**Kick-off: sports field line marking robot**

Grounds contractors and councils pay two people to mark pitches. They want a battery robot that sprays the lines unattended. We will sell it through turf equipment dealers, about 300 a year.

**Work**
- Marks at 2 km/h and travels at 2.5 km/h or more.
- Lines 75 to 150 mm wide with clean edges. Spray height adjustable from 40 to 100 mm above the ground, without tools.
- Lines within 25 mm of the plan, with no strings or beacons. It must not drive over the line it is laying.
- Carries the dealers' 20-litre canister: 26 kg full, 196 x 335 mm in plan, DIN 61 neck.
- Five hours of ordinary marking per charge, on a mean draw of at most 100 W. The dealers' chargers are 48 V.
- Climbs a 10 % grass bank with a full canister, and holds there with the power off. With a flat battery, one person can push it.

**Handling**
- At most 1,200 mm long, 1,200 mm wide (club gates) and 750 mm high (van shelf).
- At most 75 kg without paint, for a two-person lift.

**Abuse and safety**
- Rain and hosing to IP23.
- Someone leans on the spraying end with 150 N. A boot knocks whatever guides the paint sideways with 100 N. A front corner runs into a goalpost with the wheels pushing at full grip.
- People and dogs cross the pitch. On touching someone, at any speed, it must stop before anything hard reaches them.

**Money and means**
- Works cost of 6,000 euros. Tooling for the whole product must stay under 60,000 euros.
- We are a small sheet-metal and tube shop. Two fitters assemble everything with hand tools, so service must also work that way.

The designer's answer:

## What the pitch asks of the wheels

The pieces add up to about 65 kg: 91 kg with 26 kg of paint. On a 10 % bank, with rolling resistance on grass taken as another 10 %, the push is 91 x 9.81 x 0.2 = 179 N. Two driven wheels of 185 mm radius then need 16.5 N m each. Grip is estimated at 320 N, which also sets the goalpost load.

## Where the line lies

The nozzle stands 492 mm right of the centre line and 4 mm ahead of the drive axle. A small heading error there moves it along the line, hardly across it. The right tyre ends 318 mm out and a 150 mm line begins at 417 mm, so the wheel stays off wet paint.

| Choice | Taken | Weighed against | Why that loses |
|---|---|---|---|
| Steering | two driven wheels, two trailing casters | steered axle | 630 mm wheelbase at 40° lock turns on a 750 mm radius; corners need loops |
| Nozzle | outside the right wheel, on the axle line | behind the tail | about 850 mm behind the axle, 1° of heading error moves it 15 mm sideways |
| | | between the wheels | the head reaches 237 mm up, into the frame and battery |
| Drive | geared hub motors | inboard gearmotors | at axle height they run into the frame rails, 178 to 208 mm up |
| | | ungeared hub motors | the motor gives 4.3 N m, not 16.5 |
| Shell | vacuum formed | injection moulded | a tool for a 950 mm shell would take the tooling budget |

Two satellite antennas 594 mm apart give heading at standstill. A 10 mm error between them is 1°, or 3 mm sideways at the nozzle, 200 mm ahead of them.

## Keeping 20 litres under a van shelf

On the 448 mm deck, the canister and its couplings would reach about 910 mm. It therefore stands in a tray on the frame's floor, behind the axle, and the highest coupling ends at 672 mm. The tray drains through the floor, and a foam seal joins its walls to the deck.

Paint passes a strainer, a pump, a diverter and a shut-off valve. Between lines the diverter sends it back to stir the canister.

## A motor inside the wheel

- **Torque:** 4.3 N m x 5 = 21.5 N m, rated 20 after losses, against 16.5. Peak is 40.
- **Speed:** 43 rpm on a 370 mm tyre is 3.0 km/h; the drivers hold it to 2.5.
- **Bearings:** a 6004 and a 6002 carry each hub. Even half the loaded weight is only 450 N, against a static rating of about 2.85 kN for the smaller.
- **Structure:** two flats pass the torque to a 6 mm bracket. Its four M6 bolts lie 34 mm from their common centre, so 40 N m puts about 300 N on each.
- **Holding:** the brake's 10 N m becomes 50 at the wheel; the bank asks about 8. One hand lever frees both brakes by cable for pushing.

The tyre's inner flange is a separate ring, so a tyre changes without opening the motor.

## Clean edges in a breeze

Two 130 mm discs run beside the spray. One screw with left and right threads sets them 60 to 170 mm apart; a second sets the nozzle from 30 to 110 mm. Both have knobs.

The discs hang on 211 mm arms. An actuator turns a crank at 23 mm radius and lifts them about 79 mm clear. Their weight asks an estimated 51 N of it. A spring holds the actuator forward with 79 N and yields up to 145 N, to keep an overload under its 150 N rating. Springs scatter by more than that margin, so a softer one has to be worked out.

A 100 N boot at the disc axle bends the 6 mm arm at its slot: 100 x 127 / 115 mm³ = 110 MPa, against about 275 for 6061-T6. At the disc's far rim it is 167. The 10 mm pivot shaft bears more: at the widest line that knock leaves 100 x 276 x 195 / 230 = 23.4 N m in it, or about 240 MPa. Annealed 303 yields at about that, so this shaft is of 17-4PH H1025, which yields at 1,000.

The head hangs from a 30 x 30 x 1.5 tube. A 150 N hand, 255 mm out, twists it with 38 N m, or 16 MPa. Two arms carry the head; where they meet the tube each is 30 x 3 mm and sees 75 x 240 / 450 mm³ = 40 MPa, or about 95 in the front one with the hand on the housing's front edge.

## What 300 a year allows

| Pieces | Material | Process and what it asks |
|---|---|---|
| Frame tubes, floor | S235 | sawn or laser cut, welded; sleeves where bolts cross a tube |
| Bumper carriers, caster forks | S355 | laser cut, bent; inside radius equals thickness |
| Hub halves | A356 | sand cast with 2° draft, seats turned in one set-up |
| Axles | 42CrMo4 | turned, flats milled |
| Shell, wheel covers | ASA | vacuum formed, routed |
| Caster rims | PP-GF30 | moulded; one tool makes both halves |
| Camera pod | ASA | moulded |
| Tray, electronics box | 5052-H32 | laser cut, bent, welded |
| Disc arms | 6061-T6 | laser cut, reamed, hard anodised |
| Width carriers, nozzle holder | acetal | milled, tapped |
| Screws, shafts | stainless | turned |

Motors, gear sets, brakes, battery, drivers, computer, receiver, camera, pump, valves and tyres are bought.

## Power left, paint right

Each motor lead and brake cable leaves through its hollow axle. Four keyed plugs serve the sealed electronics box. Most of the power wiring runs on the left and the paint on the right. Hose and actuator lead follow the outrigger to the head.

## Two fitters, hand tools

Weld and coat the frame. Fit the floor units, bumpers, tray, box and bridge. Build casters, wheels and head on the bench, then bolt them on. The shell is finished with its masts and camera and lowered over them; the canister and its strainer go in last. With the canister out, eight screws and one plug release the shell again.

## Check against the brief

| Target | Verdict |
|---|---|
| Size | met: 1,068 x about 1,025 x 672 mm, over knobs and couplings; about 1,040 wide with a caster swung out, and about 1,165 long with the front bumper below |
| 75 kg | met as drawn: the pieces add up to about 65 kg. The new bumpers and wheel guard may add 10 at most: to be weighed |
| Canister | met: 196 x 335 mm passes a 210 x 413 mm opening, its 26 kg rest on the frame's floor, and the pickup cap fits the DIN 61 neck, S60 x 6 |
| Off its own line | met on straights and right-hand curves: 99 mm from the drive tyre to a 150 mm line, and about 14 mm from a caster swung fully outward. On left-hand curves under about 1.4 m radius the right caster would run onto the line, so the route planner has these driven the other way round |
| Line width, spray height | met: 60 to 170 and 30 to 110 mm |
| Clean edges | to be tested |
| Speed | met: 2.5 km/h, held by the drivers; the motors reach 3.0 |
| Five hours, 100 W, 48 V | 48 V met; 100 W to be tested, at an estimated mean of 93 W. That gives the wheels 46 W, of which rolling with half a canister takes 43, so the losses of motors, gears and drivers must be worked out anew. Five hours hangs on this: 48 V x 12 Ah = 576 Wh, and 576 x 0.92 lasts 5.7 h at that mean or 5.3 h at 100 W; above 106 W it needs a larger pack. A 10.4 Ah pack, 499 Wh, would last 4.9 h at the mean. Full and at top speed it draws about 120 W and lasts 4.4 h |
| Bank | torque and brakes met; grip to be tested |
| Pushing when flat | not shown yet: the release lever frees the brakes, and 91 x 9.81 x 0.1 = 89 N rolls it full on level grass, but the drag of motors and gears comes on top and has to be measured |
| 25 mm accuracy | to be tested; no strings or beacons: met, by satellite with corrections over 4G |
| IP23 | to be tested |
| Hand | met: 16 MPa in the tube, at most about 95 at the roots of the head's arms, all of S235, which yields at 235 |
| Boot | met in arm and shaft: 167 MPa at worst in the arm, against 275, and near 240 at the widest line in the pivot shaft, which yields at 1,000. The 2 mm disc's bending round its hub is still to be worked out; if it yields, it needs a wider hub or thicker sheet |
| Goalpost | steady push met: bending gives about 100 MPa in the S355 carrier at its left end's root and 60 at the right; a run-in at full speed is **missed**: 0.5 x 91 x 0.69² / 0.018 = 1.2 kN, or about 375 MPa at the left against 355. The full-width bumper makes that end about 80 mm longer, so its root must be worked out anew, for the steady push too |
| Stop on touch | **missed at full speed, in turns on the spot, and beyond the strips' ends**; at the slow speeds below met down a 10 % bank, on the estimated grip: 13 mm against 18 ahead, 8 against 12 in reverse |
| 6,000 euros, tooling | not costed yet, and both sums must be drawn up before release; formed shell, sand castings and the shared rim tool serve both |

**Stopping.** From the motors' 0.83 m/s it would need 0.83² / (2 x 3.5) plus 25 ms of delay, about 120 mm. The drivers therefore hold it to 2.5 km/h, or 0.69 m/s, from which it needs about 86 mm, and 115 down a 10 % bank. The front strip gives 18. So the camera slows the robot to 0.2 m/s within 1.5 m of an obstacle, and the drivers hold reverse to 0.15. Down the bank these take about 13 mm against 18, and 8 against 12; 0.25 and 0.2 m/s would take 19 and 13. Someone who steps in suddenly still meets steel. The strips also leave gaps: the front one ends 309 mm left of the centre line, where the shell reaches about 390, and in reverse nothing covers the spray head. A soft, sprung front bumper must yield the 115 mm that the top speed takes down the bank, also at a goalpost; the robot grows to about 1,165 mm. The 115 mm hangs on the estimated grip, so the stop must first be measured with a full canister on a wet bank; the length limit leaves 35 mm more. Front and rear, bumpers must cover the full width, spray head included. In a turn on the spot the head's outer end, 633 mm out, moves 2.3 times as fast as the wheels at 273 mm, and the tail's corners, about 780 mm from the axle's middle, swing sideways 2.9 times as fast. The controller therefore applies the speed limits at the robot's fastest point: in a turn on the spot the wheels are held to 0.05 m/s, which keeps those corners under 0.15. The flanks need bumpers too.

**Finger trap.** The outrigger passes the right wheel's cover with a gap of 4 to 18 mm. The head may be set only with the robot stopped. A fixed guard on the outrigger must keep fingers out; its room beside the wheel cover has to be worked out.

**Play.** The planet carrier has 0.1 mm on the axle's flats, which is almost 4 mm at the tyre on reversal; the flats' tolerance can make it 0.14 and 5 mm. It lets the gear set slide on by hand, but stays open: an endurance run must show whether the flats wear under the knocks, and if they do, the fit must be closer.

## Not yet fit to meet people and dogs

The model that follows has neither the new bumpers nor the wheel guard yet. Both must be in before release.

design.py (build123d, millimetres) builds the pieces and their assembly, and ends with product, the parts list, where each made piece names the folder of its shop programs. Its other words: bodies: what moves as one, the first standing still; joins: how the copies of a body hold; joints: a tree, each at 0 in the pose drawn; stops: copies that meet at the end of a range; loops: pins that close a linkage; couples: gears, screws, belts and cables; followers: pushed along until they touch; rolls: how it runs on the floor; springs: their two ends; cables: drawn only; order: each copy with the way it comes from, and how far; show: about six seconds of the product at work; along: threaded on before the wire is fixed; pushed: stays until it is moved on; carries: the load of its use; yearly: how many are made in a year; spec: the ratings, loads, sizes and flows of such a product; drives: what moves each axis; tools: tool points with their payload; unit: two parts of one bought reducer or screw; tolerances: datums, sizes and fits that matter, by piece. Part 1 of 5:

FILE: design.py
"""Sports field line marking robot: two hub-motor wheels, two casters, a spray head on the right.

x to the robot's right, y forward, z up; the origin lies on the floor under the middle of the drive axle.
"""

import functools
import math

from build123d import *


def sin(degrees):
    return math.sin(math.radians(degrees))


def cos(degrees):
    return math.cos(math.radians(degrees))


def tan(degrees):
    return math.tan(math.radians(degrees))


SIDES, SIDE_NAMES = (1, -1), ("right", "left")
X, Y, Z = Vector(1, 0, 0), Vector(0, 1, 0), Vector(0, 0, 1)
UP = (Align.CENTER, Align.CENTER, Align.MIN)
DOWN = (Align.CENTER, Align.CENTER, Align.MAX)
CLEAR = {3: 3.4, 4: 4.5, 5: 5.5, 6: 6.6, 8: 8.5}  # clearance holes by thread
SUNK = {3: 6.72, 4: 8.96, 5: 11.2}  # countersinks for ISO 10642 heads
CLINCH = {5: (6.4, 8.7, 2), 6: (8.7, 11, 4)}  # self-clinching nuts: shank, body, height
CIRCLIPS = {14: (13.4, 1, 2.1, 3.5), 20: (19, 1.2, 2.6, 4), 22: (21, 1.2, 2.8, 4.2)}  # DIN 471: groove, thickness, height of back and of lugs
BEARINGS = {"6004": (20, 42, 12), "6804": (20, 32, 7), "6002": (15, 32, 9), "608": (8, 22, 7)}

# Frame of welded square tube
TUBE, TUBE_WALL, TUBE_R = 30, 1.5, 3
FRAME_Z = 193
FRAME_TOP, FRAME_UNDER = FRAME_Z + TUBE / 2, FRAME_Z - TUBE / 2
RAIL, REAR_RAIL = 420, 405  # the front rails leave 25 for a finger ahead of the tyres and behind them (ISO 13854)
FRONT_Y = (RAIL + TUBE) / 2
CROSS_Y = -FRONT_Y
REAR_Y = CROSS_Y - REAR_RAIL - TUBE
FRONT_RAIL_X, REAR_RAIL_X, OUTRIGGER_X = 110, 195, 353
SIDE_RAIL, SIDE_RAIL_IN = 293, 32.5
BRACKET_T, PLATE_T, SHEET_T = 3, 6, 1.5
FLOOR_TOP = FRAME_TOP + SHEET_T
AXLE_PLATE_X = REAR_RAIL_X + TUBE / 2 + PLATE_T  # its outer face
AXLE_PLATE_REAR, AXLE_PLATE_LOW = -290, 128
BRACKET_BOLTS = [(s * 32, z) for s in SIDES for z in (142, 164)]  # y, z; below the rails, where a straight driver reaches them
GUARD_SCREWS, GUARD_TOP, GUARD_FLANGE = [(s * y, 198) for s in SIDES for y in (60, 170)], 360, (240, 330)  # the flange's lower edge and its tip
TAB_W = 30
CRUSH_SLEEVE, SLEEVE_HOLE = (10, 1.5), 10.2  # tube welded through a member wherever a bolt clamps it
FLOOR_WINDOWS = [(70, -560, -300), (110, -195, -97), (45, 10, 150)]  # under tray, box and dock: half width, from, to

# Shell
SHELL_WALL, SHELL_BLEND = 3.5, 12
RAKE = 44  # the trimmed edges of arches and tail slant at this angle from upright
SKIRT_Z, CHIN_Z, DECK_Z = 177, 214, 448
END_LEAN, FLANK_LEAN, FLANK_TAPER = 9, 10, 14
NOSE_TOP, CHEEK_TOP, SHOULDER, TAIL_TOP = (189, 229, 411), (331, 157, 382), (354, -159, 448), (208, -666, 366)
RIDGE, RIDGE_FOOT, RIDGE_END = (183, -74, 484), (140, -74, DECK_Z), (183, -586, 385)
HUMP, HUMP_FRONT, HUMP_FOOT = (124, -507, DECK_Z), (176, -250, DECK_Z), (168, -666, 370)
GUTTER = [(172, -255, DECK_Z), (181, -253, DECK_Z), (175, -657, 367)]  # floor of the valley between hump and wing
BONNET_Y, HIP_Y, FLANK_END = -22, -193, (-586, 377)
ARCH = [(HIP_Y, SKIRT_Z), (-113, 322), (150, 322)]  # y, z
CHIN = [(337, 322), (256, CHIN_Z)]  # x, z
TAIL_FOOT_X, TAIL_STEP_X = 236, 275
WELL_W, WELL_FRONT, WELL_REAR, WELL_LIP_Z = 210, -242, -655, 358
FLANK_SCREW_Y, FLANK_SCREW_Z = (-308, -488), 194
NOSE_SCREW_X, TAIL_SCREW_X, END_SCREW_Z = 149, 126, 228
LAMP_Z, LAMP_WINDOW, LAMP_DEPTH, LAMP_D, LAMP_LENGTH, LAMP_SCREW_X = 277, (290, 64, 14), 44, 46, 232, 70
LAMP_CAP = 20
LAMP_TRAY_T, LAMP_LEAD_X, LAMP_LAP = 2, 129, 5
LAMP_HOLES = [(CLEAR[4], LAMP_SCREW_X), (CLEAR[4], -LAMP_SCREW_X), (12, -LAMP_LEAD_X)]  # the last passes the lamp's M8 plug
HATCH_TOP, HATCH_HALF, HATCH_KNEE, HATCH_FOOT, HATCH_GAP, HATCH_T = 374, 178, 264, 95, 1.5, 3
SHELL_HOLE, MAST_HOLE = 8, 23  # wide enough for the scatter of frame and forming
HINGE_X, HINGE_W, HINGE_PROUD, HINGE_PITCH, HINGE_HOLES, HATCH_OPEN = 130, 52, 7, 32, (9, -20), 100
STOP_AT, BUTTONS_AT = (-272, -385), [(-296, -272), (-287, -312)]
STOP_HOLE, BUTTON_HOLE = 22.3, 16.2  # IEC 60947-5-1 panel holes

# Antennas and camera pod
MAST_X, MAST_Y, MAST_Z, MAST_H = 297, -196, 478, 106
MAST_BORE, PLUG_ROOM = 10, (17, 40)  # the bore passes an SMA plug, and its mouth takes the antenna's TNC plug
ANTENNA_THREAD, TNC = (25.4, 1.814, 14), (11.11, 0.907)  # 1"-14 UNS pole mount: diameter, pitch, length; 7/16-28 UNEF
MAST_THREAD, POST_THREAD, MAST_STUD = (20, 1.5), (16, 1.5), 24
RIB_W, RIB, RIB_PEGS, PEG_D, PEG_FLOOR = 22, [(-35, 37), (-41.5, 101)], (50, 85), 6, -22  # bonded behind each mast
POD_Y, POD_D, POD_WALL, POD_DRAFT = -45, 200, 2.5, 2
POD_NECK, POD_RIM, POD_TOP, POD_FACE = 98, 148, 187, 78  # above the deck; the face ahead of the middle
POD_GASKET, POD_GAP = 2, 1.4  # foam, and what the cap's bosses leave of it
POD_SCREWS = [(x, y) for x in (-22, 22) for y in (-77, -50)]
POD_CABLE = (0, -64)
COLUMN = [(0, 46, -108, -32), (30, 41.5, -99, -32.6), (60, 39.8, -94.5, -33.2), (POD_NECK, 39, -92, -34)]  # z, half width, rear, front
TOE, KEEL_Y = 20, 64  # front of the column's foot, and of the keel that shows under the camera
PILLAR_H = 95
CAP_SCREWS = [(-78, -10), (78, -10)]
CAMERA_SCREWS, CAMERA_Z = [(-45, 62), (45, 62)], POD_NECK + 5
WINDOW_T, WINDOW_Z, WINDOWS = 2, POD_NECK + 22, [(20, 64), (-36, 32)]  # middle and width of each
DECK_UNDER, POD_POST_H = DECK_Z - SHELL_WALL, 35
BRIDGE_HALF, BRIDGE_TOP, BRIDGE_Y = 170, DECK_UNDER - POD_POST_H, (-220, -80)
BRIDGE_SCREWS = [(s * 188, y) for s in SIDES for y in (-185, -100)]
BEAM, BEAM_LENGTH, BEAM_SCREW_X, POST_HOLE = (50, 25, 3), 630, 140, 16.5  # a channel, open downward
BEAM_TOP, BEAM_PIN_D = BRIDGE_TOP + BEAM[1], 12

# Drive wheel; places along its axle count outward from the axle plate
AXLE_Z, TYRE_W, TYRE_MID, RIM_D, RIM_FLANGE_D = 185, 90, 57, 270, 284
HUB_SIDE, HUB_WEB = TYRE_W / 2, 5
TYRE_RING_T, TYRE_RING_BORE, TYRE_RING_R = 5, 232, 125  # the inner flange unbolts, so a tyre comes off a closed motor
TYRE_STRETCH = 3.2  # its bore is so much under size a side
PRESS, BEARING_PRESS, SLIP = 0.08, 0.012, 0.02  # interference of rings and bushes and of bearing seats (M7, k5), play of keyed seats
RING_D, HUB_BOLT_R, HUB_BOLTS, SPIGOT = 146, 82, 6, 8
SEAL_AT, INNER_BEARING_AT, COLLAR_AT, BRAKE_AT, STATOR_AT = 6, 14, 26, 36, 46
STATOR_END, ROTOR_BEARING_AT, SUN_AT, CARRIER_AT, RING_FOOT, OUTER_BEARING_AT = 54, 57, 71, 85, 91, 93
AXLE_D, AXLE_PITCH, STATOR_SEAT, AXLE_TAIL, AXLE_THREAD_END, AXLE_BORE = 20, 1.5, 22, -42, -10, 12
AXLE_FLATS, SLEEVE_PILOT = 16, 30  # across flats, for bracket and planet carrier; the sleeve where it lies in the axle plate
FLAT_AT, FLAT_TOLERANCE = AXLE_FLATS / 2 - 0.03, 0.02  # each of the axle's flats is milled under size, so that the planet carrier slides on
CIRCLIP, ROTOR_CIRCLIP = (CIRCLIPS[22][0], 1.3), (CIRCLIPS[20][0], 1.3)  # grooves for DIN 471 22 x 1.2 and 20 x 1.2
CIRCLIP_ROOM = 29  # in the sun gear, over the rotor's circlip, which needs 28.4
LEAD_D, LEAD_AT, LEAD_WAY = 11, 24, Vector(-sin(40), 0, cos(40))
MOTOR_LEAD, BOWDEN = (6.5, 2.15), (4, -3.3)  # diameter, and place above the axle's middle
BRAKE_DISC, BRAKE_GAP, ENCODER_X = (43.5, 45.5), 0.2, -28
DOWEL, DOWEL_HOLES = (5, 16), (4.98, 5.1, 11)  # clocks the hub halves: tight hole, slip hole, depth
KEY_W, KEY_DEPTH, KEY_AT, KEY_LENGTH = 6, 3.5, BRAKE_AT + 1, 16  # DIN 6885
RING_SCREW_R, RING_FLANGE, SUN_SCREW_R, SUN_FLANGE = 62, 5.5, 22.5, (54, 3)
SUN_TEETH, RING_TEETH = 27, 135  # module 1
GEAR_RATIO, SUN_TIP_R, RING_TIP_R, PLANET_AT = RING_TEETH / SUN_TEETH, SUN_TEETH / 2 + 1, RING_TEETH / 2 - 1, (SUN_TEETH + RING_TEETH) / 4
SUN_NECK, SHIELD_BORE, SHIELD_AT, PLANETS_AT = 32, 40, SUN_AT + 3.6, SUN_AT + 5.5  # the shield's seal passes over the sun's teeth and runs on its neck
COVER_D, COVER_T, SPOKES = 334, 2.3, 6

# Caster
CASTER_X, CASTER_Y, TRAIL, CASTER_R, CASTER_W = 251, -555, 75, 75, 78
CASTER_RIM_D, CASTER_SEAT_D, CASTER_SCREW_R, CASTER_BEARING_AT = 128, 110, 42, 29
FORK_T, FORK_HALF, FORK_TOP, FORK_LENGTH = 4, 41, 164, 64
SOCKET_Z, SOCKET_H, SOCKET_D = 172, 72, 40

# Spray head; its x counts from the middle of the painted line
LINE_X, LINE_WIDTH, LINE_WIDTHS = 492, 105, (60, 170)
NOZZLE_Y, NOZZLE_Z, NOZZLE_HEIGHTS = 4, 105, (30, 110)
HOUSING_HALF, HOUSING_Y, HOUSING_Z = 123, (-5, 243), (185, 237)
HOUSING_SCREW, HOUSING_WINDOW, HOUSING_SLOT = (-60, 200), (-2, 205, 46, 22), (-112, 208, 6, 26)  # x, z, width, height
CHEEK_X, CRADLE_Y, WEB_HALF = 116, (16, 200), 110
HEAD_ARMS = {"Rear head arm": (10, -34), "Front head arm": (207, WEB_HALF)}  # y of its upright and x of its tip
HEAD_ARM_FLANGE = 24
HEAD_STUDS = [(x, y + 15) for y, tip in HEAD_ARMS.values() for x in (12 - WEB_HALF, tip - 10)]
WEB_TOP = HOUSING_Z[1] - SHEET_T
WEB_UNDER = WEB_TOP - BRACKET_T
PIVOT, WIDTH_SCREW, HEIGHT_SCREW_Y = (178, 198), (85, 206), 29  # y, z
GUIDE_ROD, GUIDE_SLEEVE_ENDS = (66, 206), (-41, 14.5)  # the screw pushes 19 from a guide 55.5 long, which slides up to a friction of 1.4
ARM_LENGTH, ARM_SLOPE, ARM_FLOAT, ROD_RADIUS, LIFT = 211, 34.5, 5, 84, (-13, 21)
ARM_T, ARM_ENDS = 6, (19, 12)  # radii at pivot and disc; at its slot the arm bears a side knock of 165 N on the disc's rim
STOP_PIN, STOP_PIN_HOLE, STOP_RADIUS, STOP_RISE, HORN_R = (8, 20), 7.96, 36, 8, 9  # each arm's down-stop lands in its carrier, 8 degrees above the pivot's level
DISC_D, DISC_T, ARM_GAP, CARRIER_T = 130, 2, 4, 12
ARM_PLAY, CUT_PLAY, SLIDE_PLAY = 0.1, 0.4, 0.05  # a side between turned faces, and where a cut or bent face takes part; across a reamed guide
FORK_PLAY = 0.15  # a side, between the carrier's milled faces and the sleeve's groove
SLEEVE_FLANGE, SLEEVE_D, SLEEVE_TAIL, SLEEVE_PITCH, FORK_D = 2.5, 14, -14.5, 1, 16
ARM_NUT = (21, 7)  # ISO 4035 M14 x 1: across flats, height
ARM_BORE, DISC_BORE, DISC_BUSH_D, DISC_PIN_D, DISC_HUB = SLEEVE_D + 0.1, 5.1, 14, 8, 17
DISC_PIN_PLAY = 0.16  # in the loose bush, whose bore closes by half of this as it is pressed into the arm
ARM_X = LINE_WIDTH / 2 + ARM_GAP
CARRIER_X = ARM_X + ARM_T + SLEEVE_FLANGE + FORK_PLAY
CRANK_HALF, CRANK_BUSH_D, CRANK_WEB, CRANK_TILT = 25, 12, 20, 30  # its web slants ahead of the pivot, which keeps the legs short for the brake
WIDTH_STOP, SHAFT_HALF = CARRIER_X + (LINE_WIDTHS[0] - LINE_WIDTH) / 2, CARRIER_X + GUIDE_SLEEVE_ENDS[1] + (LINE_WIDTHS[1] - LINE_WIDTH) / 2
SHAFT_D, SCREW_D, JOURNAL_D, BUSH_D, ROD_D, ROD_LENGTH = 10, 8, 6, 14, 6, 226
BUSH_CLIP = (9, 18.5, 1.1)  # DIN 6799: groove, outside, thickness
CRANK_PIN_D, CRANK_PIN_HOLE = 6, 5.96
DISC_AT = (PIVOT[0] - ARM_LENGTH * cos(ARM_SLOPE), PIVOT[1] - ARM_LENGTH * sin(ARM_SLOPE))
ROD_AT = (PIVOT[0] - ROD_RADIUS * cos(ARM_SLOPE - ARM_FLOAT / 2), PIVOT[1] - ROD_RADIUS * sin(ARM_SLOPE - ARM_FLOAT / 2))
CRANK_PIN, ACTUATOR_AT, STROKE = (174, 221), (100, 221), (-5, 8)  # from discs 22 below level ground to discs up
CRANK_BORES = [(CRANK_BUSH_D, PIVOT), (ROD_D + 0.1, ROD_AT), (CRANK_PIN_HOLE, CRANK_PIN)]
HOLDER_T, HOLDER_HALF, GUIDE_Y, GUIDE_HALF, STEM_D, STEM = 16, 15, 49, 18, 14, (160, 220)
HOLDER_Z = WEB_UNDER - HOLDER_T - (NOZZLE_HEIGHTS[1] - NOZZLE_Z)
GUIDE_FOOT = HOLDER_Z - (NOZZLE_Z - NOZZLE_HEIGHTS[0])
GUIDE_SCREWS, ACTUATOR_SCREWS = [(-11, 68), (11, 68)], [(-18, 134), (18, 134)]
# The actuator hangs on a slide that a spring holds forward with 79 N; the discs' weight asks 51. A load on the discs pushes it back
# until the discs meet the ground or the arms their stops, so it never bears more than 145 N
SLIDE_STUDS, SLIDE_HALF, SLIDE_Y, SLIDE_TRAVEL, SLIDE_BUSH_D = [(s * 18, y) for y in (100, 148) for s in SIDES], 26, (92, 170), 14, 6
SPRING_D, SPRING_WIRE, SPRING_COILS, SPRING_FREE, SPRING_Z, SPIGOT_SIZE = 13, 1.8, 14, 65, 220, (8.7, 16)
SPRING_Y = (GUIDE_Y + BRACKET_T, ACTUATOR_AT[0])
KNOB_D, KNOB_HEAD, WIDTH_KNOB_NECK, HEIGHT_KNOB_NECK, KNOB_SEAT = 32, 8, 9, 13, (24, 2)
COLLAR_W, SET_SCREW_Z, KNOB_GAP = 8, 4.5, 0.6  # a wave washer presses in the gap under each knob
G18 = (9.728, 0.907)  # G1/8 pipe thread

# Bumpers
FRONT_EDGE_X, FRONT_EDGE_Y, EDGE_H = (-309, 606), (300, 328), 36
FRONT_EDGE_LEAD, REAR_EDGE_LEAD, EDGE_SLEEVE = 104, -165, 8  # each lead leaves through a moulded sleeve
REAR_EDGE_HALF, REAR_EDGE_Y, REAR_EDGE_RETURN = 256, (-718, -740), 42
FRONT_BOLT_X, REAR_BOLT_X = (-192, 192, 322), (-70, 70)
FINGER_NOTCH = (45, 282)  # in the front carrier, so that a finger hooks under the hatch: half width, front edge
FRONT_EDGE_SCREWS, REAR_EDGE_SCREWS, EDGE_SCREW_Z = (-270, 10, 290, 540), (-220, 0, 220), 190

# Canister and its tray
CAN_W, CAN_Y, CAN_SHOULDER, CAN_WALL = 196, (-585, -250), 614, 2
CAN_Z = FLOOR_TOP + SHEET_T
FILLER_Y, PICKUP_Y, FILLER_D, FILLER_TOP, PICKUP_TOP, ELBOW_X, ELBOW_Z = -294, -547, 56, 648, 629, 14, 663
CAN_MARKS = (385, 465, 545)  # levels on both ends
TRAY_HALF, TRAY_FRONT, TRAY_LIP, TRAY_KNEE = 106, -240, (-661, 354), 300
TRAY_SCREWS = [(s * x, y) for s in SIDES for x, y in ((92, -254), (72, -608))]
DRAIN_AT, DRAIN_D, DRAIN_ROOM = (0, -612), 12, 20  # behind the canister's foot: the tray's hole, and the wider one in the floor under it
TRAY_HOSES = [(-606, z) for z in (242, 266, 290)]  # suction, flush, return
RAMP_HALF, SEAL_WIDTH, SEAL_H, SEAL_GRIP, SEAL_SQUEEZE = 35, 9, 5, 4, 1.3
FLUSH_AT, FLUSH_BODY, FLUSH_HOLE, FLUSH_SCREWS = (-608, 348), (44, 30), 44, [(s * 30, 11) for s in SIDES]
FLUSH_RECESS = 15  # its handle is turned from the well, and lies behind the wall's face, out of the canister's way
NECK_D, NECK_PITCH, NECK_CORE, PICKUP_VENT = 60, 6, 55, (1.5, 16)  # DIN 61 canister neck, S60 x 6 buttress thread
NECK_CREST, NECK_FLANKS, NECK_PLAY = 1.5, (10, 30), 0.2  # its rib's width, the angles of load flank and back flank, and the cap's play all round
CAP_H, CAP_THREAD, CAP_DISH = 25, 12, (28, 1.5)
NECK_START, NECK_TURNS = 1.5 - CAP_H, 2  # where the rib begins, from the top of the cap
CAP_T, CAP_GASKET, CAP_GAP, ELBOW_THREAD, ELBOW_HOLE, ELBOW_STUD = 4, 2, 1.6, 14, 14.5, 11
STRAINER_AT = (8, -668, 495)
STRAINER_IN, STRAINER_OUT = Vector(STRAINER_AT) + (14, 0, 36), Vector(STRAINER_AT) + (40, 0, -28)

# Units on the floor: middle, size, and the screws that hold each from below
BATTERY, BATTERY_Y = (156, 262, 124), -36
DOCK_SCREWS = [(s * 60, y) for s in SIDES for y in (-10, 170)]
UNITS = {
    "Wheel driver": ([(160, 95), (-160, 95)], (76, 110, 34), 90),
    "Main switch": ([(-160, 182)], (50, 40, 48), 26),
    "Release base": ([(160, 182)], (40, 40, 38), 28),
    "Fuse holder": ([(-165, -40)], (30, 70, 28), 50),
    "Contactor": ([(-150, -350)], (50, 64, 56), 44),
    "Pre-charge relay": ([(-160, -425)], (30, 50, 28), 36),
    "Converter": ([(-255, -320)], (70, 110, 32), 90),
    "Diverter valve": ([(146, -440)], (36, 44, 30), 28),
    "Shut-off valve": ([(146, -330)], (36, 44, 30), 28),
}
RELEASE_Z, RELEASE_ANGLE, RELEASE_T = 30, 70, 8  # the brake release lever: its pin above the floor, its swing, its thickness
PUMP_AT, PUMP_FEET = (255, -385), [(x, y) for x in (-26, 26) for y in (-10, 50)]
FLOOR_LEADS, FLOOR_HOLE = [(s * 143, 16) for s in SIDES], 25  # each passes a motor's plug
HOLDERS, HOLDER_EYE = [(194, -58), (-194, -58), (-128, -420)], 21  # cable holders, and the height of their eyes
TIE_Y, TIE_HOSE, TIE_LEAD = -130, (OUTRIGGER_X + 3, FRAME_TOP + 4.2), (OUTRIGGER_X - 3, FRAME_TOP + 1.7)  # hose and lead on the outrigger
BOX_HALF, BOX_Y, BOX_H, BOX_RIM = 150, (-214, -78), 84, (-6.5, 12)  # the rim's edges count from the walls' outer faces
BOX_STUDS = [(s * 138, y) for s in SIDES for y in (-190, -102)]
LID_GAP, LID_GASKET, LID_POST_D = 3.5, 5, 7.1  # the standoffs leave 3.5 of the 5 mm foam
BOX_SOCKETS = {"shell": (-128, 1), "drives": (128, 1), "rear": (-128, -1), "paint": (128, -1)}  # x, and which way each faces along y
BOX_SOCKET_Z, BOX_SOCKET_D, BOX_SOCKET_IN, BOX_PLUG_END = 60, 25, 9, 56
BOARD, BOARD_AT, BOARD_LIFT, BOARD_T = (180, 120), (-50, -146), 8, 1.6
BOARD_HOLES = [(s * (BOARD[0] / 2 - 5), t * (BOARD[1] / 2 - 5)) for s in (1, 0, -1) for t in SIDES]
SOCKETS = {"supply": (-74, -24), "rear": (-49, -44), "paint": (58, -48), "computer": (78, 2), "drives": (54, 48), "shell": (-62, 22)}  # on the control board
COMPUTER_AT, COMPUTER_HOLES = (92, -146), [(36 * s, 48 * t) for s in SIDES for t in SIDES]
COMPUTER_BASE, THERMAL_PAD = (88, 108, 2), 0.5  # its 15 W go through the pad into the black box and the frame's floor: it runs 20 C above the air under the shell
RECEIVER, IMU_AT, TOP_PITCH = (90, 42, 20), (95, -125), 50  # in the mast beam, and on the bridge


# ---------------------------------------------------------------- ways of drawing


def seat(at, axis=Z, across=None):
    """A place whose z points along the axis."""
    return Location(Plane(Vector(at), x_dir=across, z_dir=Vector(axis)))


def outline(points, plane=Plane.XY, radius=0):
    with BuildSketch(plane) as sketch:
        with BuildLine():
            Polyline(*points, close=True)
        make_face()
        if radius:
            fillet(sketch.vertices(), radius)
    return sketch.sketch


def both_sides(points):
    """A symmetric outline from its right half."""
    return [*points, *[(-x, y) for x, y in reversed(points) if x]]


def oblong(u, v, w, h):
    """The corners of a rectangle about its middle."""
    return [(u + a * w / 2, v + b * h / 2) for a, b in ((-1, -1), (1, -1), (1, 1), (-1, 1))]


def turned(profile, mode=Mode.ADD):
    """Revolves a profile of (radius, z) about z."""
    revolve(outline(profile, Plane.XZ), Axis.Z, mode=mode)


def turned_piece(profile, grooves=()):
    """Each groove is (radius of its floor, from, to)."""
    with BuildPart() as part:
        turned(profile)
        for r, z0, z1 in grooves:
            turned([(r, z0), (r + 4, z0), (r + 4, z1), (r, z1)], Mode.SUBTRACT)
    return part.part


def ring(bore, outside, z0, z1):
    turned([(bore / 2, z0), (outside / 2, z0), (outside / 2, z1), (bore / 2, z1)])


def block(x, y, z, mode=Mode.ADD):
    """A box between two values on each axis."""
    with Locations((min(x), min(y), min(z))):
        Box(abs(x[1] - x[0]), abs(y[1] - y[0]), abs(z[1] - z[0]), align=Align.MIN, mode=mode)


def rod(d, start, axis, length, mode=Mode.ADD):
    with Locations(seat(start, axis)):
        Cylinder(d / 2, length, align=UP, mode=mode)


def hole(d, start, axis, depth):
    rod(d, start, axis, depth, Mode.SUBTRACT)


def folded(line, t, plane, start, end):
    """Sheet of thickness t along a middle line, from start to end along the plane's normal; inside radius t."""
    points = [Vector(p) for p in line]
    ways = [(b - a).normalized() for a, b in zip(points, points[1:])]
    normals = [Vector(-w.Y, w.X) for w in ways]
    mitres = [normals[0], *[(a + b) / (1 + a.dot(b)) for a, b in zip(normals, normals[1:])], normals[-1]]
    left, right = ([p + m * (s * t / 2) for p, m in zip(points, mitres)] for s in SIDES)
    with BuildSketch(plane.offset(start)) as section:
        with BuildLine():
            Polyline(*left, *reversed(right), close=True)
        make_face()
        for k in range(1, len(points) - 1):
            inner, outer = (left, right) if ways[k - 1].cross(ways[k]).Z > 0 else (right, left)
            fillet(section.vertices().sort_by_distance(inner[k])[0], t)
            fillet(section.vertices().sort_by_distance(outer[k])[0], 2 * t)
    extrude(section.sketch, end - start, dir=plane.z_dir)


def slab(points, plane, start, end, radius=0, mode=Mode.ADD):
    """An outline extruded from start to end along the plane's normal."""
    extrude(outline(points, plane.offset(start), radius), end - start, dir=plane.z_dir, mode=mode)


def link(circles, plane, start, end, mode=Mode.ADD):
    """The smooth outline round circles (u, v, radius), given anticlockwise, extruded."""
    pairs = list(zip(circles, circles[1:] + circles[:1]))
    sides = [math.degrees(math.atan2(b[1] - a[1], b[0] - a[0]) - math.acos((a[2] - b[2]) / math.dist(a[:2], b[:2]))) for a, b in pairs]
    rim = lambda c, angle: (c[0] + c[2] * cos(angle), c[1] + c[2] * sin(angle))
    with BuildSketch(plane.offset(start)) as sketch:
        with BuildLine():
            for (a, b), this, following in zip(pairs, sides, sides[1:] + sides[:1]):
                Line(rim(a, this), rim(b, this))
                ThreePointArc(rim(b, this), rim(b, this + (following - this) % 360 / 2), rim(b, following))
        make_face()
    extrude(sketch.sketch, end - start, dir=plane.z_dir, mode=mode)


SIDE_VIEW = Plane.YZ  # (y, z), normal +x
FRONT_VIEW = Plane.XZ  # (x, z), normal -y


# ---------------------------------------------------------------- shell


def facet(a, b, c, inside=(0, -200, 200)):
    """The plane through three corners, facing out."""
    normal = (Vector(b) - Vector(a)).cross(Vector(c) - Vector(a)).normalized()
    return Plane(a, z_dir=normal if normal.dot(Vector(a) - Vector(inside)) > 0 else -normal)


def on(plane, x=None, y=None, z=None):
    """The point of a facet that has the two given coordinates."""
    point = Vector(x or 0, y or 0, z or 0)
    free = X if x is None else Y if y is None else Z
    return point + free * ((plane.origin - point).dot(plane.z_dir) / free.dot(plane.z_dir))


def mirrored(v, side=-1):
    v = Vector(v)
    return Vector(side * v.X, v.Y, v.Z)


NOSE = Plane((0, *NOSE_TOP[1:]), x_dir=-X, z_dir=(0, cos(END_LEAN), sin(END_LEAN)))
TAIL = Plane((0, *TAIL_TOP[1:]), x_dir=X, z_dir=(0, -cos(END_LEAN), sin(END_LEAN)))
FLANK_OUT = Vector(cos(FLANK_TAPER), -sin(FLANK_TAPER), 0)
FLANK = Plane(SHOULDER, z_dir=FLANK_OUT * cos(FLANK_LEAN) + Z * sin(FLANK_LEAN))
HIP, FLANK_TOP = on(FLANK, y=HIP_Y, z=SKIRT_Z), on(FLANK, y=FLANK_END[0], z=FLANK_END[1])
CHEEK = facet(NOSE_TOP, on(NOSE, x=NOSE_TOP[0], z=CHIN_Z), CHEEK_TOP)
FENDER = facet(CHEEK_TOP, SHOULDER, HIP)
QUARTER = facet(FLANK_TOP, TAIL_TOP, on(TAIL, x=TAIL_FOOT_X, z=CHIN_Z))
WING_FRONT, WING_REAR = facet(NOSE_TOP, CHEEK_TOP, RIDGE), facet(RIDGE, SHOULDER, FLANK_TOP)
TAIL_SLOPE = facet(HUMP, mirrored(HUMP), HUMP_FOOT)
WALLS = [NOSE, CHEEK, FENDER, FLANK, QUARTER, TAIL]
WING = [WING_FRONT, WING_REAR, facet(NOSE_TOP, RIDGE, RIDGE_FOOT, SHOULDER[:2] + (200,)), facet(RIDGE, RIDGE_FOOT, RIDGE_END, SHOULDER[:2] + (200,))]
DECK = [Plane.XY.offset(DECK_Z), facet(NOSE_TOP, mirrored(NOSE_TOP), (0, BONNET_Y, DECK_Z)), TAIL_SLOPE, facet(HUMP, HUMP_FRONT, HUMP_FOOT), WING_FRONT]
HATCH_PLANE = Plane(on(NOSE, x=0, z=HATCH_TOP), x_dir=NOSE.x_dir, z_dir=NOSE.z_dir)  # origin on the hatch's top edge
LAMP_PLANE = Plane(on(TAIL, x=0, z=LAMP_Z), x_dir=TAIL.x_dir, z_dir=TAIL.z_dir)
SHELL_SCREWS = [  # where each meets the outer face, and that face's normal
    *[(mirrored(on(FLANK, y=y, z=FLANK_SCREW_Z), s), mirrored(FLANK.z_dir, s)) for s in SIDES for y in FLANK_SCREW_Y],
    *[(on(NOSE, x=s * NOSE_SCREW_X, z=END_SCREW_Z), NOSE.z_dir) for s in SIDES],
    *[(on(TAIL, x=s * TAIL_SCREW_X, z=END_SCREW_Z), TAIL.z_dir) for s in SIDES],
]
PANEL_OUT = mirrored(WING_REAR.z_dir)
STOP_POINT, *BUTTON_POINTS = [mirrored(on(WING_REAR, x=-x, y=y)) for x, y in (STOP_AT, *BUTTONS_AT)]
HINGE_SCREWS = [[(s * HINGE_X + t * HINGE_PITCH / 2, v) for s in SIDES for t in SIDES] for v in HINGE_HOLES]


def hatch_outline(gap=0, foot=CHIN_Z + 1):
    """In the hatch's plane, grown by a gap."""
    knee, low = ((z - HATCH_TOP) / cos(END_LEAN) for z in (HATCH_KNEE, CHIN_Z))
    slope = (HATCH_HALF - HATCH_FOOT) / (knee - low)
    bottom = (foot - HATCH_TOP) / cos(END_LEAN)
    shift = gap * math.hypot(1, slope)
    return both_sides([(HATCH_FOOT + shift + (bottom - low) * slope, bottom), (HATCH_HALF + gap, knee + (gap - shift) / slope), (HATCH_HALF + gap, gap)])


def hewn(facets, inset):
    with BuildPart() as part:
        block((0, 450), (-800, 400), (150, 550))
        for plane in facets:
            split(bisect_by=plane.offset(-inset), keep=Keep.BOTTOM)
    return part.part


@functools.cache
def shell_core():
    """The faceted body that lies one blend radius inside the skin."""
    with BuildPart() as part:
        add(hewn(WALLS + WING, SHELL_BLEND))
        add(hewn(WALLS + DECK, SHELL_BLEND))
        add(hewn(WALLS + DECK[:3] + WING[:2] + [facet(*GUTTER)], SHELL_BLEND))
        mirror(about=Plane.YZ)
    return part.part.solid()


@functools.cache
def mast_boss(inset):
    with BuildPart() as part:
        Cone(41 - inset, 34.5 - inset * (1 - tan(8)), 46 - inset, align=UP)
        fillet(part.edges().sort_by(Axis.Z)[-1], 9 - inset)
    return part.part


@functools.cache
def shell_skin(inset):
    """The shell as a solid, inset from its outer face."""
    with BuildPart() as part:
        add(shell_core().offset_3d([], SHELL_BLEND - inset, kind=Kind.ARC))
        with Locations(*[(s * MAST_X, MAST_Y, MAST_Z - 46) for s in SIDES]):
            add(mast_boss(inset))
        fillet(part.edges(Select.NEW), 5 + inset)
    return part.part


def routed(way, corners, radius, reach):
    """A cut whose edge runs along the given way out of the shell; its depths count from the first corner."""
    view = Plane(corners[0], x_dir=Z.cross(way) if way != Z else X, z_dir=way)
    return view, [tuple(view.to_local_coords(Vector(corner)))[:2] for corner in corners], radius, reach


def shell_cuts():
    """The router's cuts: the view from which each is made, its outline and corner radius, and how deep it reaches."""
    (hip_y, hip_z), (knee_y, top), (brow_y, _) = ARCH
    low, (w, h, r) = hip_z - 27, LAMP_WINDOW
    twice = lambda half: [*half, *map(mirrored, reversed(half))]
    mid_wall = lambda plane, points: [plane.offset(-SHELL_WALL / 2).from_local_coords(p) for p in points]
    arch = [on(FENDER.offset(-SHELL_WALL / 2), y=y, z=z) for y, z in ((hip_y + (low - hip_z) * (knee_y - hip_y) / (top - hip_z), low), (knee_y, top), (brow_y + 15, top), (brow_y + 15, low))]
    brow = Vector(420, brow_y, top)
    chin = [brow, *[on(CHEEK, x=x, z=z) for x, z in CHIN], on(NOSE, x=NOSE_TOP[0], z=CHIN_Z)]
    tail = [on(QUARTER.offset(-SHELL_WALL), x=TAIL_STEP_X, z=CHIN_Z), on(TAIL.offset(-SHELL_WALL), x=TAIL_FOOT_X, z=CHIN_Z)]
    side, rear, front = Vector(sin(RAKE), 0, cos(RAKE)), Vector(0, -sin(RAKE), cos(RAKE)), -TAIL.z_dir
    return {
        "well": routed(Z, twice([(WELL_W / 2, WELL_REAR, WELL_LIP_Z), (WELL_W / 2, WELL_FRONT, WELL_LIP_Z)]), 20, (0, 102)),
        **{f"{name} arch": routed(mirrored(side, s), [mirrored(p, s) for p in arch], 8, (-12, 130)) for s, name in zip(SIDES, SIDE_NAMES)},
        "tail": routed(rear, [*twice(tail), *twice([tail[0] - Z * 120])[::-1]], 8, (-20, 50)),
        "lamp": routed(rear, mid_wall(LAMP_PLANE, both_sides([(w / 2, -h / 2), (w / 2, h / 2)])), r - 1, (-20, 55)),
        "lip": routed(rear, twice([on(TAIL, x=WELL_W / 2, z=z) for z in (WELL_LIP_Z, 420)]), 8, (-30, 30)),
        "chin": routed(front, [*twice(chin), *twice([brow - Z * 190])[::-1]], 8, (0, 160)),
        "hatch": routed(front, mid_wall(HATCH_PLANE, hatch_outline(HATCH_GAP, CHIN_Z - 20)), 12, (-70, 20)),
    }


def shell_holes():
    """Diameter, point on the outer face, outward normal."""
    return [
        *[(SHELL_HOLE, at, out) for at, out in SHELL_SCREWS],
        *[(CLEAR[4], HATCH_PLANE.from_local_coords(p), NOSE.z_dir) for p in HINGE_SCREWS[0]],
        *[(MAST_HOLE, Vector(s * MAST_X, MAST_Y, MAST_Z), Z) for s in SIDES],
        *[(CLEAR[5], Vector(x, POD_Y + y, DECK_Z), Z) for x, y in POD_SCREWS],
        (16, Vector(POD_CABLE[0], POD_Y + POD_CABLE[1], DECK_Z), Z),
        (STOP_HOLE, STOP_POINT, PANEL_OUT),
        *[(BUTTON_HOLE, at, PANEL_OUT) for at in BUTTON_POINTS],
    ]


def make_shell():
    with BuildPart() as part:
        add(shell_skin(0))
        add(shell_skin(SHELL_WALL), mode=Mode.SUBTRACT)
        split(bisect_by=Plane.XY.offset(SKIRT_Z))
        for view, points, radius, (start, end) in shell_cuts().values():
            slab(points, view, start, end, radius, Mode.SUBTRACT)
        for d, at, out in shell_holes():
            hole(d, at + out, -out, SHELL_WALL + 2)
    return part.part


def make_hatch():
    with BuildPart() as part:
        slab(hatch_outline(), Plane.XY, -SHELL_WALL, HATCH_T - SHELL_WALL, 12 - HATCH_GAP)
        for u, v in HINGE_SCREWS[1]:
            hole(CLEAR[4], (u, v, 0), -Z, SHELL_WALL)
    return part.part


def make_hatch_stop():  # bonded behind the opening's edge
    with BuildPart() as part:
        slab(both_sides([(9, -40), (9, 40)]), Plane.XY, -HATCH_T, 0, 3)
    return part.part


def make_hinge_base():
    """Fixed half of the friction hinge; the pin lies along x, HINGE_PROUD above the origin."""
    with BuildPart() as part:
        slab([(1, 0), (16, 0), (16, 6), (10, 9.5), (5, 9.5)], SIDE_VIEW, -HINGE_W / 2, HINGE_W / 2)
        hole(11, (-HINGE_W / 2 + 8, 0, HINGE_PROUD), X, HINGE_W - 16)
        for s in SIDES:
            rod(11, (s * HINGE_W / 2, 0, HINGE_PROUD), -X * s, 8)
            hole(4, (s * HINGE_PITCH / 2, HINGE_HOLES[0], 0), Z, 7)
        rod(4, (-HINGE_W / 2, 0, HINGE_PROUD), X, HINGE_W)
        for s in SIDES:  # the pin's hollow riveted ends
            rod(6, (s * HINGE_W / 2, 0, HINGE_PROUD), X * s, 1)
            hole(3, (s * (HINGE_W / 2 + 1), 0, HINGE_PROUD), -X * s, 4)
    return part.part


def make_hinge_leaf():
    base = HATCH_T - SHELL_WALL
    with BuildPart() as part:
        slab([(-30, base), (-6.5, base), (-6.5, 10), (-28, 10), (-30, 8)], SIDE_VIEW, -HINGE_W / 2, HINGE_W / 2)
        block((-HINGE_W / 2 + 8.2, HINGE_W / 2 - 8.2), (-7, 0), (4, 10))
        rod(10.4, (-HINGE_W / 2 + 8.2, 0, HINGE_PROUD), X, HINGE_W - 16.4)
        hole(4.1, (-HINGE_W / 2, 0, HINGE_PROUD), X, HINGE_W)
        block((-20, 20), (-14, -11.5), (7, 10), Mode.SUBTRACT)
        for s in SIDES:
            hole(4, (s * HINGE_PITCH / 2, HINGE_HOLES[1], base), Z, 8)
    return part.part


@functools.cache
def lamp_recess():
    """The hollow of the lamp tray, opening toward -z."""
    with BuildPart() as part:
        with BuildSketch():
            RectangleRounded(LAMP_WINDOW[0] + 2, LAMP_WINDOW[1] + 2, LAMP_WINDOW[2])
        extrude(amount=LAMP_DEPTH, taper=5)
        fillet(part.edges().group_by(Axis.Z)[-1], 5)
    return part.part


def make_lamp_tray():
    with BuildPart() as part:
        add(lamp_recess().solid().offset_3d([], LAMP_TRAY_T, kind=Kind.ARC))
        split(bisect_by=Plane.XY)
        Box(LAMP_WINDOW[0] + 30, LAMP_WINDOW[1] + 12, LAMP_TRAY_T, align=UP)  # lies behind the shell's window
        add(lamp_recess(), mode=Mode.SUBTRACT)
        for d, x in LAMP_HOLES:
            hole(d, (x, 0, LAMP_DEPTH - 1), Z, 5)
    return part.part


def make_lamp_lens():
    with BuildPart() as part:
        rod(LAMP_D, (LAMP_CAP - LAMP_LAP - LAMP_LENGTH / 2, 0, 0), X, LAMP_LENGTH - 2 * (LAMP_CAP - LAMP_LAP))
        block((-LAMP_SCREW_X - 15, LAMP_SCREW_X + 15), (-10, 10), (15, LAMP_D / 2 + 1))  # foot with two studs
        for s in SIDES:
            rod(4, (s * LAMP_SCREW_X, 0, LAMP_D / 2 + 1), Z, 10)
    return part.part


def make_lamp_cap():
    with BuildPart() as part:
        rod(LAMP_D + 2, (0, 0, 0), X, LAMP_CAP)
        fillet(part.edges().sort_by(Axis.X)[-1], 13)
        hole(LAMP_D + 0.06, (0, 0, 0), X, LAMP_LAP)
    return part.part


def make_stop_button():
    with BuildPart() as part:
        turned([(0, -44), (11, -44), (11, 0), (14.5, 0), (14.5, 6), (9, 7), (9, 15), (16, 16), (16, 22), (11, 26), (0, 27)])
    return part.part


def make_push_button():
    with BuildPart() as part:
        turned([(0, -30), (8, -30), (8, 0), (11, 0), (11, 1.5), (9, 3), (7, 3), (7, 2), (0, 2)])
    return part.part


# ---------------------------------------------------------------- antennas and camera pod

POD_FRONT = Plane((0, POD_FACE, WINDOW_Z), x_dir=-X, z_dir=(0, cos(POD_DRAFT), -sin(POD_DRAFT)))
POST_H, MAST_TOP, MAST_R, STUD_R = MAST_Z - SHELL_WALL - BEAM_TOP, MAST_H + ANTENNA_THREAD[2], MAST_THREAD[0] / 2, POST_THREAD[0] / 2
POST_FLOOR = POST_H - MAST_STUD - 4
MAST_POST = [
    (MAST_BORE / 2, -15), (STUD_R - 1.2, -15), (STUD_R, -13.8), (STUD_R, 0), (15, 0), (15, POST_H - 0.5), (14.5, POST_H), (MAST_R, POST_H), (MAST_R, POST_FLOOR), (MAST_BORE / 2, POST_FLOOR),
]
MAST = [
    (MAST_BORE / 2, -MAST_STUD), (MAST_R - 1.2, -MAST_STUD), (MAST_R, 1.2 - MAST_STUD), (MAST_R, 0), (27.5, 0), (28, 0.5), (28, 35), (30, 36), (33, 88), (36, 99), (42, MAST_H - 1), (42, MAST_H),
    (ANTENNA_THREAD[0] / 2, MAST_H), (ANTENNA_THREAD[0] / 2, MAST_TOP - 1.5), (ANTENNA_THREAD[0] / 2 - 1.5, MAST_TOP),
    (PLUG_ROOM[0] / 2, MAST_TOP), (PLUG_ROOM[0] / 2, MAST_TOP - PLUG_ROOM[1]), (MAST_BORE / 2, MAST_TOP - PLUG_ROOM[1]),
]
MAST_SEAMS = [(26.5, 33.5, 35), (32, 88, 89.5)]  # grooves under the step and where the flare begins
MAST_RELIEF = (11.4, MAST_H, MAST_H + 3)  # lets the antenna screw down onto its seat
ANTENNA_SOCKET, JACK = 17, (5, 13)  # depth of the mount, and the TNC jack's thread inside it
BEAM_PIN = [(0, -44), (1.5, -44), (BEAM_PIN_D / 2, -28), (BEAM_PIN_D / 2, -0.5), (BEAM_PIN_D / 2 - 0.5, 0), (0, 0)]
BEAM_PIN_DEPTHS = (15, 18)  # tapped, drilled
BEAM_HOLES = [(d, s * x) for d, x in ((POST_HOLE, MAST_X), (CLEAR[6], BEAM_SCREW_X), (CLEAR[4], TOP_PITCH / 2)) for s in SIDES]


def make_bridge():
    foot, top, leg = FLOOR_TOP + BRACKET_T / 2, BRIDGE_TOP - BRACKET_T / 2, BRIDGE_HALF - BRACKET_T / 2
    with BuildPart() as part:
        folded(both_sides([(200, foot), (leg, foot), (leg, top)]), BRACKET_T, FRONT_VIEW, -BRIDGE_Y[1], -BRIDGE_Y[0])
        slab([(y, z) for y, z in zip((BRIDGE_Y[0] + 30, BRIDGE_Y[1] - 30) + (BRIDGE_Y[1] - 30, BRIDGE_Y[0] + 30), (250, 250, 370, 370))], SIDE_VIEW, -210, 210, 15, Mode.SUBTRACT)
        for x, y in BRIDGE_SCREWS:
            hole(CLEAR[5], (x, y, FLOOR_TOP), Z, BRACKET_T)
        for s in SIDES:
            hole(CLEAR[4], (IMU_AT[0] + s * TOP_PITCH / 2, IMU_AT[1], BRIDGE_TOP), -Z, BRACKET_T)
        with BuildSketch(Plane.XY.offset(BRIDGE_TOP)):  # a hole and a slot for the mast beam's pins
            with Locations((BEAM_SCREW_X, MAST_Y)):
                Circle((BEAM_PIN_D + CUT_PLAY) / 2)
            with Locations((-BEAM_SCREW_X, MAST_Y)):
                SlotOverall(BEAM_PIN_D + 3, BEAM_PIN_D + CUT_PLAY)
        extrude(amount=-BRACKET_T, mode=Mode.SUBTRACT)
    return part.part


def tube(length):
    """Square tube along x about the origin."""
    with BuildSketch(Plane.YZ) as section:
        RectangleRounded(TUBE, TUBE, TUBE_R)
        RectangleRounded(TUBE - 2 * TUBE_WALL, TUBE - 2 * TUBE_WALL, TUBE_R - TUBE_WALL, mode=Mode.SUBTRACT)
    extrude(section.sketch, length / 2, both=True)

def make_mast_beam():  # hangs in the shell and lifts off with it, masts and receiver too
    w, h, t = BEAM
    with BuildPart() as part:
        slab(both_sides([(w / 2, 0), (w / 2, h), (w / 2 - t, h), (w / 2 - t, t)]), SIDE_VIEW, -BEAM_LENGTH / 2, BEAM_LENGTH / 2)
        for d, x in BEAM_HOLES:
            hole(d, (x, 0, 0), Z, t)
    return part.part


def make_beam_pin():  # finds its hole in the bridge as the shell is lowered
    with BuildPart() as part:
        turned(BEAM_PIN)
        for d, depth in zip((6, 5), BEAM_PIN_DEPTHS):
            hole(d, (0, 0, 0), -Z, depth)
    return part.part


def make_mast_post():  # the mast's nut, so the mast and its lead need not turn
    with BuildPart() as part:
        turned(MAST_POST)
    return part.part


def make_mast():
    with BuildPart() as part:
        add(turned_piece(MAST, [*MAST_SEAMS, MAST_RELIEF]))
        for z in RIB_PEGS:
            hole(PEG_D, (0, PEG_FLOOR, z), -Y, 20)
    return part.part


def make_mast_rib():  # a piece of its own, since the mast is turned
    (low_y, low), (top_y, top) = RIB
    with BuildPart() as part:
        slab([(low_y, low), (-20, low), (-20, top), (top_y, top)], SIDE_VIEW, -RIB_W / 2, RIB_W / 2)
        fillet(part.edges().filter_by(lambda edge: edge.length > top - low + 0.01), 3)
        turned([(0, 0), *MAST[4:12], (0, MAST_H)], Mode.SUBTRACT)
        for z in RIB_PEGS:
            rod(PEG_D - 0.4, (0, PEG_FLOOR - 1, z), -Y, 12)
    return part.part


def make_antenna():
    with BuildPart() as part:
        with BuildSketch(Plane.XZ):
            with BuildLine():
                Polyline((0, ANTENNA_SOCKET), (ANTENNA_THREAD[0] / 2, ANTENNA_SOCKET), (ANTENNA_THREAD[0] / 2, 0), (44, 0), (62, 4), (68, 9), (68, 15), (67, 15), (67, 16), (68, 16), (68, 24))
                Spline((68, 24), (56, 36), (0, 46), tangents=((0, 1), (-1, 0)))
                Line((0, 46), (0, ANTENNA_SOCKET))
            make_face()
        revolve(axis=Axis.Z)
        rod(TNC[0], (0, 0, ANTENNA_SOCKET), -Z, ANTENNA_SOCKET - JACK[0])
    return part.part


def make_antenna_plug():
    return turned_piece([(0, -17), (3.5, -17), (3.5, -6), (7.5, -3), (7.5, JACK[1]), (TNC[0] / 2, JACK[1]), (TNC[0] / 2, JACK[0]), (0, JACK[0])])


def make_pod_post():  # hexagon spacer M5: the pod's nut under the deck, which stands on the bridge
    with BuildPart() as part:
        with BuildSketch():
            RegularPolygon(5, 6, major_radius=False)
        extrude(amount=POD_POST_H)
        hole(5, (0, 0, 0), Z, POD_POST_H)
    return part.part


def make_pod_pillar():  # hexagon spacer M5 with a stud
    with BuildPart() as part:
        with BuildSketch():
            RegularPolygon(4, 6, major_radius=False)
        extrude(amount=PILLAR_H)
        rod(5, (0, 0, 0), -Z, 10)
        hole(5, (0, 0, PILLAR_H), -Z, 10)
    return part.part


def drafted(profile, half, z, toward):
    """A side view, 2 x half wide at z, whose sides draw in toward another height."""
    with BuildPart() as part:
        slab(profile, SIDE_VIEW, -half, half)
        slab(both_sides([(half, z), (half - abs(toward - z) * tan(POD_DRAFT), toward)]), FRONT_VIEW, -100, 100, mode=Mode.INTERSECT)
    return part.part


@functools.cache
def pedestal_body(inset):
    """The column and its foot as a solid."""
    with BuildPart() as part:
        for z, half, rear, front in COLUMN:
            with BuildSketch(Plane.XY.offset(z)):
                with Locations((0, (rear + front) / 2)):
                    RectangleRounded(2 * (half - inset), front - rear - 2 * inset, 9 - inset)
        loft()
        add(drafted([(-45, 0), (TOE - inset, 0), (TOE - 4 * tan(1) - inset, 4 - inset), (-24, 8 - inset), (-34, 14.5 - inset), (-45, 14.5 - inset)], 42 - inset, 0, 20))
        if inset:
            split(bisect_by=Plane.XY.offset(PILLAR_H), keep=Keep.BOTTOM)
    return part.part


def pod_holes(z):
    for d, at in [(16, POD_CABLE), *[(CLEAR[5], at) for at in POD_SCREWS]]:
        hole(d, (*at, z), Z, 3)


def make_pod_pedestal():
    with BuildPart() as part:
        add(pedestal_body(0))
        add(pedestal_body(POD_WALL), mode=Mode.SUBTRACT)
        pod_holes(PILLAR_H)
    return part.part


@functools.cache
def pod_body(inset):
    """The bowl with its camera housing, the end of the column and the keel under it, as a solid."""
    rim = lambda z: (POD_D / 2 - inset - (POD_RIM - z) * tan(POD_DRAFT), z)
    face = lambda z: (on(POD_FRONT.offset(-inset), x=0, z=z).Y, z)
    floor, (_, half, rear, front) = POD_NECK + inset, COLUMN[-1]
    with BuildPart() as housing:
        slab(both_sides([(60 - inset, CAMERA_Z + inset), (67 - inset, POD_RIM + 8)]), FRONT_VIEW, -POD_FACE - 5, -30, 6 - inset)
        turned([(0, floor), rim(floor), rim(POD_RIM), (0, POD_RIM)], Mode.INTERSECT)
    with BuildPart() as part:
        with BuildSketch(Plane.XZ):
            with BuildLine():
                Polyline(rim(POD_RIM - 9), rim(POD_RIM), (0, POD_RIM), (0, floor), (58, floor))
                ThreePointArc((58, floor), (85 - inset * 0.7, POD_NECK + 16 + inset * 0.7), rim(POD_RIM - 9))
            make_face()
        revolve(axis=Axis.Z)
        add(housing.part)
        slab([face(POD_NECK), (110, POD_NECK), (110, POD_RIM - 12 + inset), face(POD_RIM - 12 + inset)], SIDE_VIEW, -90, 90, mode=Mode.SUBTRACT)
        extrude(outline(both_sides([(half - inset, rear + inset), (half - inset, front)]), Plane.XY.offset(floor), 9 - inset), POD_RIM - 5 - floor, dir=Z, taper=-POD_DRAFT)
        keel = [(front + inset, floor + 6), (front + 1 + inset, floor - 20 + inset), (-24, floor - 11), (KEEL_Y - inset, floor - 8), (KEEL_Y + 4.5 - inset, floor + 6)]
        add(drafted(keel, half - 1 - inset, floor + 6, floor - 25))
    return part.part


@functools.cache
def pod_dome(inset):
    r = POD_D / 2 - inset
    with BuildPart() as part:
        with BuildSketch(Plane.XZ):
            with BuildLine():
                Polyline((0, POD_TOP - inset), (0, POD_RIM), (r, POD_RIM), (r - 0.08, POD_RIM + 4))
                Spline((r - 0.08, POD_RIM + 4), (72 - inset / 2, POD_TOP - 13 - inset), (0, POD_TOP - inset), tangents=((-0.35, 1), (-1, 0)))
            make_face()
        revolve(axis=Axis.Z)
    return part.part


def cap_bosses(d, z0, z1, inside=None, draft=1):
    """Cones at the cap's screws, d across at the rim and wider away from it, cut to a body."""
    with BuildPart() as part:
        with Locations(*[(x, y, z0) for x, y in CAP_SCREWS]):
            Cone(*[d / 2 + abs(z - POD_RIM) * tan(draft) for z in (z0, z1)], z1 - z0, align=UP)
        if inside:
            add(inside, mode=Mode.INTERSECT)
    return part.part


def pod_windows(start, end, mode=Mode.SUBTRACT):
    for x, w in WINDOWS:
        slab(oblong(x, WINDOW_Z, w, 16), FRONT_VIEW, -end, -start, 5, mode)


def make_pod_bowl():
    with BuildPart() as part:
        add(pod_body(0))
        add(pod_body(POD_WALL), mode=Mode.SUBTRACT)
        add(cap_bosses(13, POD_NECK, POD_RIM, pod_body(POD_WALL / 2)))  # screw wells
        add(cap_bosses(8.4, POD_NECK, POD_RIM - 3), mode=Mode.SUBTRACT)
        pod_windows(POD_FACE - 5, POD_FACE + 2)
        pod_holes(POD_NECK)
        for x, y in CAP_SCREWS:
            hole(CLEAR[4], (x, y, POD_RIM), -Z, 3)
        for x, y in CAMERA_SCREWS:
            hole(CLEAR[3], (x, y, CAMERA_Z), Z, POD_WALL)
    return part.part


def make_pod_cap():
    lip = POD_D / 2 - POD_WALL - 0.8
    with BuildPart() as part:
        add(pod_dome(0))
        add(pod_dome(POD_WALL), mode=Mode.SUBTRACT)
        turned([(lip - 1.3, POD_RIM - 4), (lip - 0.6, POD_RIM - 4), (lip - 0.1, POD_RIM - 3.4), (lip, POD_RIM), (lip + 1.5, POD_RIM), (lip + 1.5, POD_RIM + 4), (lip - 1.6, POD_RIM + 9)])  # locating lip
        add(cap_bosses(9, POD_RIM, POD_TOP, pod_dome(POD_WALL / 2)))
        with Locations(*[(x, y, POD_RIM) for x, y in CAP_SCREWS]):  # their feet stand on the bowl's wells and set the gasket's squeeze
            Cylinder(4.5, POD_GAP, align=DOWN)
        add(cap_bosses(4.9, POD_RIM, POD_TOP, pod_dome(POD_WALL), -0.6), mode=Mode.SUBTRACT)
        for x, y in CAP_SCREWS:  # seats of the inserts
            hole(5, (x, y, POD_RIM - POD_GAP), Z, 6)
    return part.part


def make_deck_grommet():  # seals round the pod's two leads
    with BuildPart() as part:
        turned([(0, -1.5), (8.2, -1.5), (8.8, 0), (8.1, 0), (8.1, SHELL_WALL), (10, SHELL_WALL), (10, SHELL_WALL + 1.5), (0, SHELL_WALL + 1.5)])
        for d, x in ((4, -2), (3, 2.5)):
            hole(d, (x, 0, -2), Z, SHELL_WALL + 4)
    return part.part


def make_pod_window():
    with BuildPart() as part:
        slab(both_sides([(56, -11), (56, 11)]), Plane.XY, 0, WINDOW_T, 3)
    return part.part


def make_stereo_camera():
    with BuildPart() as part:
        slab(both_sides([(53, 50), (53, 70)]), Plane.XY, 0, 27, 4)
        for x in (-36, 6, 36):
            rod(12, (x, 70, WINDOW_Z - CAMERA_Z - POD_WALL), Y, 2)
        for x, y in CAMERA_SCREWS:
            hole(3, (x, y, 0), Z, 8)
    return part.part


def make_radio_antenna():
    with BuildPart() as part:
        slab(both_sides([(52, -12), (52, 12)]), Plane.XY, 0, 10, 5)
    return part.part


# ---------------------------------------------------------------- frame and bumpers

FRONT_MEMBER_X = (-AXLE_PLATE_X, OUTRIGGER_X - TUBE / 2)
FRONT_MEMBER, FRONT_MEMBER_HOLES = FRONT_MEMBER_X[1] - FRONT_MEMBER_X[0], [x - sum(FRONT_MEMBER_X) / 2 for x in FRONT_BOLT_X]
OUTRIGGER = RAIL + TUBE
CROSS_HALF, REAR_HALF = OUTRIGGER_X + TUBE / 2, REAR_RAIL_X + TUBE / 2
FLANK_BACK = Vector(-sin(FLANK_TAPER), -cos(FLANK_TAPER), 0)
SIDE_RAIL_START = on(Plane(on(FLANK, y=0, z=FLANK_SCREW_Z) - FLANK_OUT * SIDE_RAIL_IN, z_dir=FLANK_OUT), y=CROSS_Y - TUBE / 2, z=FRAME_Z)
CASTER_PLATE_X, CASTER_PLATE_Y = (190, 278), (-600, -497)


def drilled_tube(length, holes=()):
    with BuildPart() as part:
        tube(length)
        for x in holes:
            hole(SLEEVE_HOLE, (x, 0, TUBE / 2), -Z, TUBE)
    return part.part


def make_rail():
    return drilled_tube(RAIL)


def make_rear_rail():
    return drilled_tube(REAR_RAIL)


def make_cross_member():
    return drilled_tube(2 * CROSS_HALF)


def make_front_member():
    return drilled_tube(FRONT_MEMBER, FRONT_MEMBER_HOLES)


def make_rear_member():
    return drilled_tube(2 * REAR_HALF, REAR_BOLT_X)


def make_outrigger():
    return drilled_tube(OUTRIGGER)


def make_side_rail():
    with BuildPart() as part:
        tube(2 * SIDE_RAIL)
        split(bisect_by=Plane((0, 0, 0), z_dir=(cos(FLANK_TAPER), -sin(FLANK_TAPER), 0)))
    return part.part


def round_tube(d, wall, length):
    """Along x about the origin."""
    with BuildPart() as part:
        with BuildSketch(Plane.YZ):
            Circle(d / 2)
            Circle(d / 2 - wall, mode=Mode.SUBTRACT)
        extrude(amount=length / 2, both=True)
    return part.part


def make_crush_sleeve():
    return round_tube(*CRUSH_SLEEVE, TUBE)
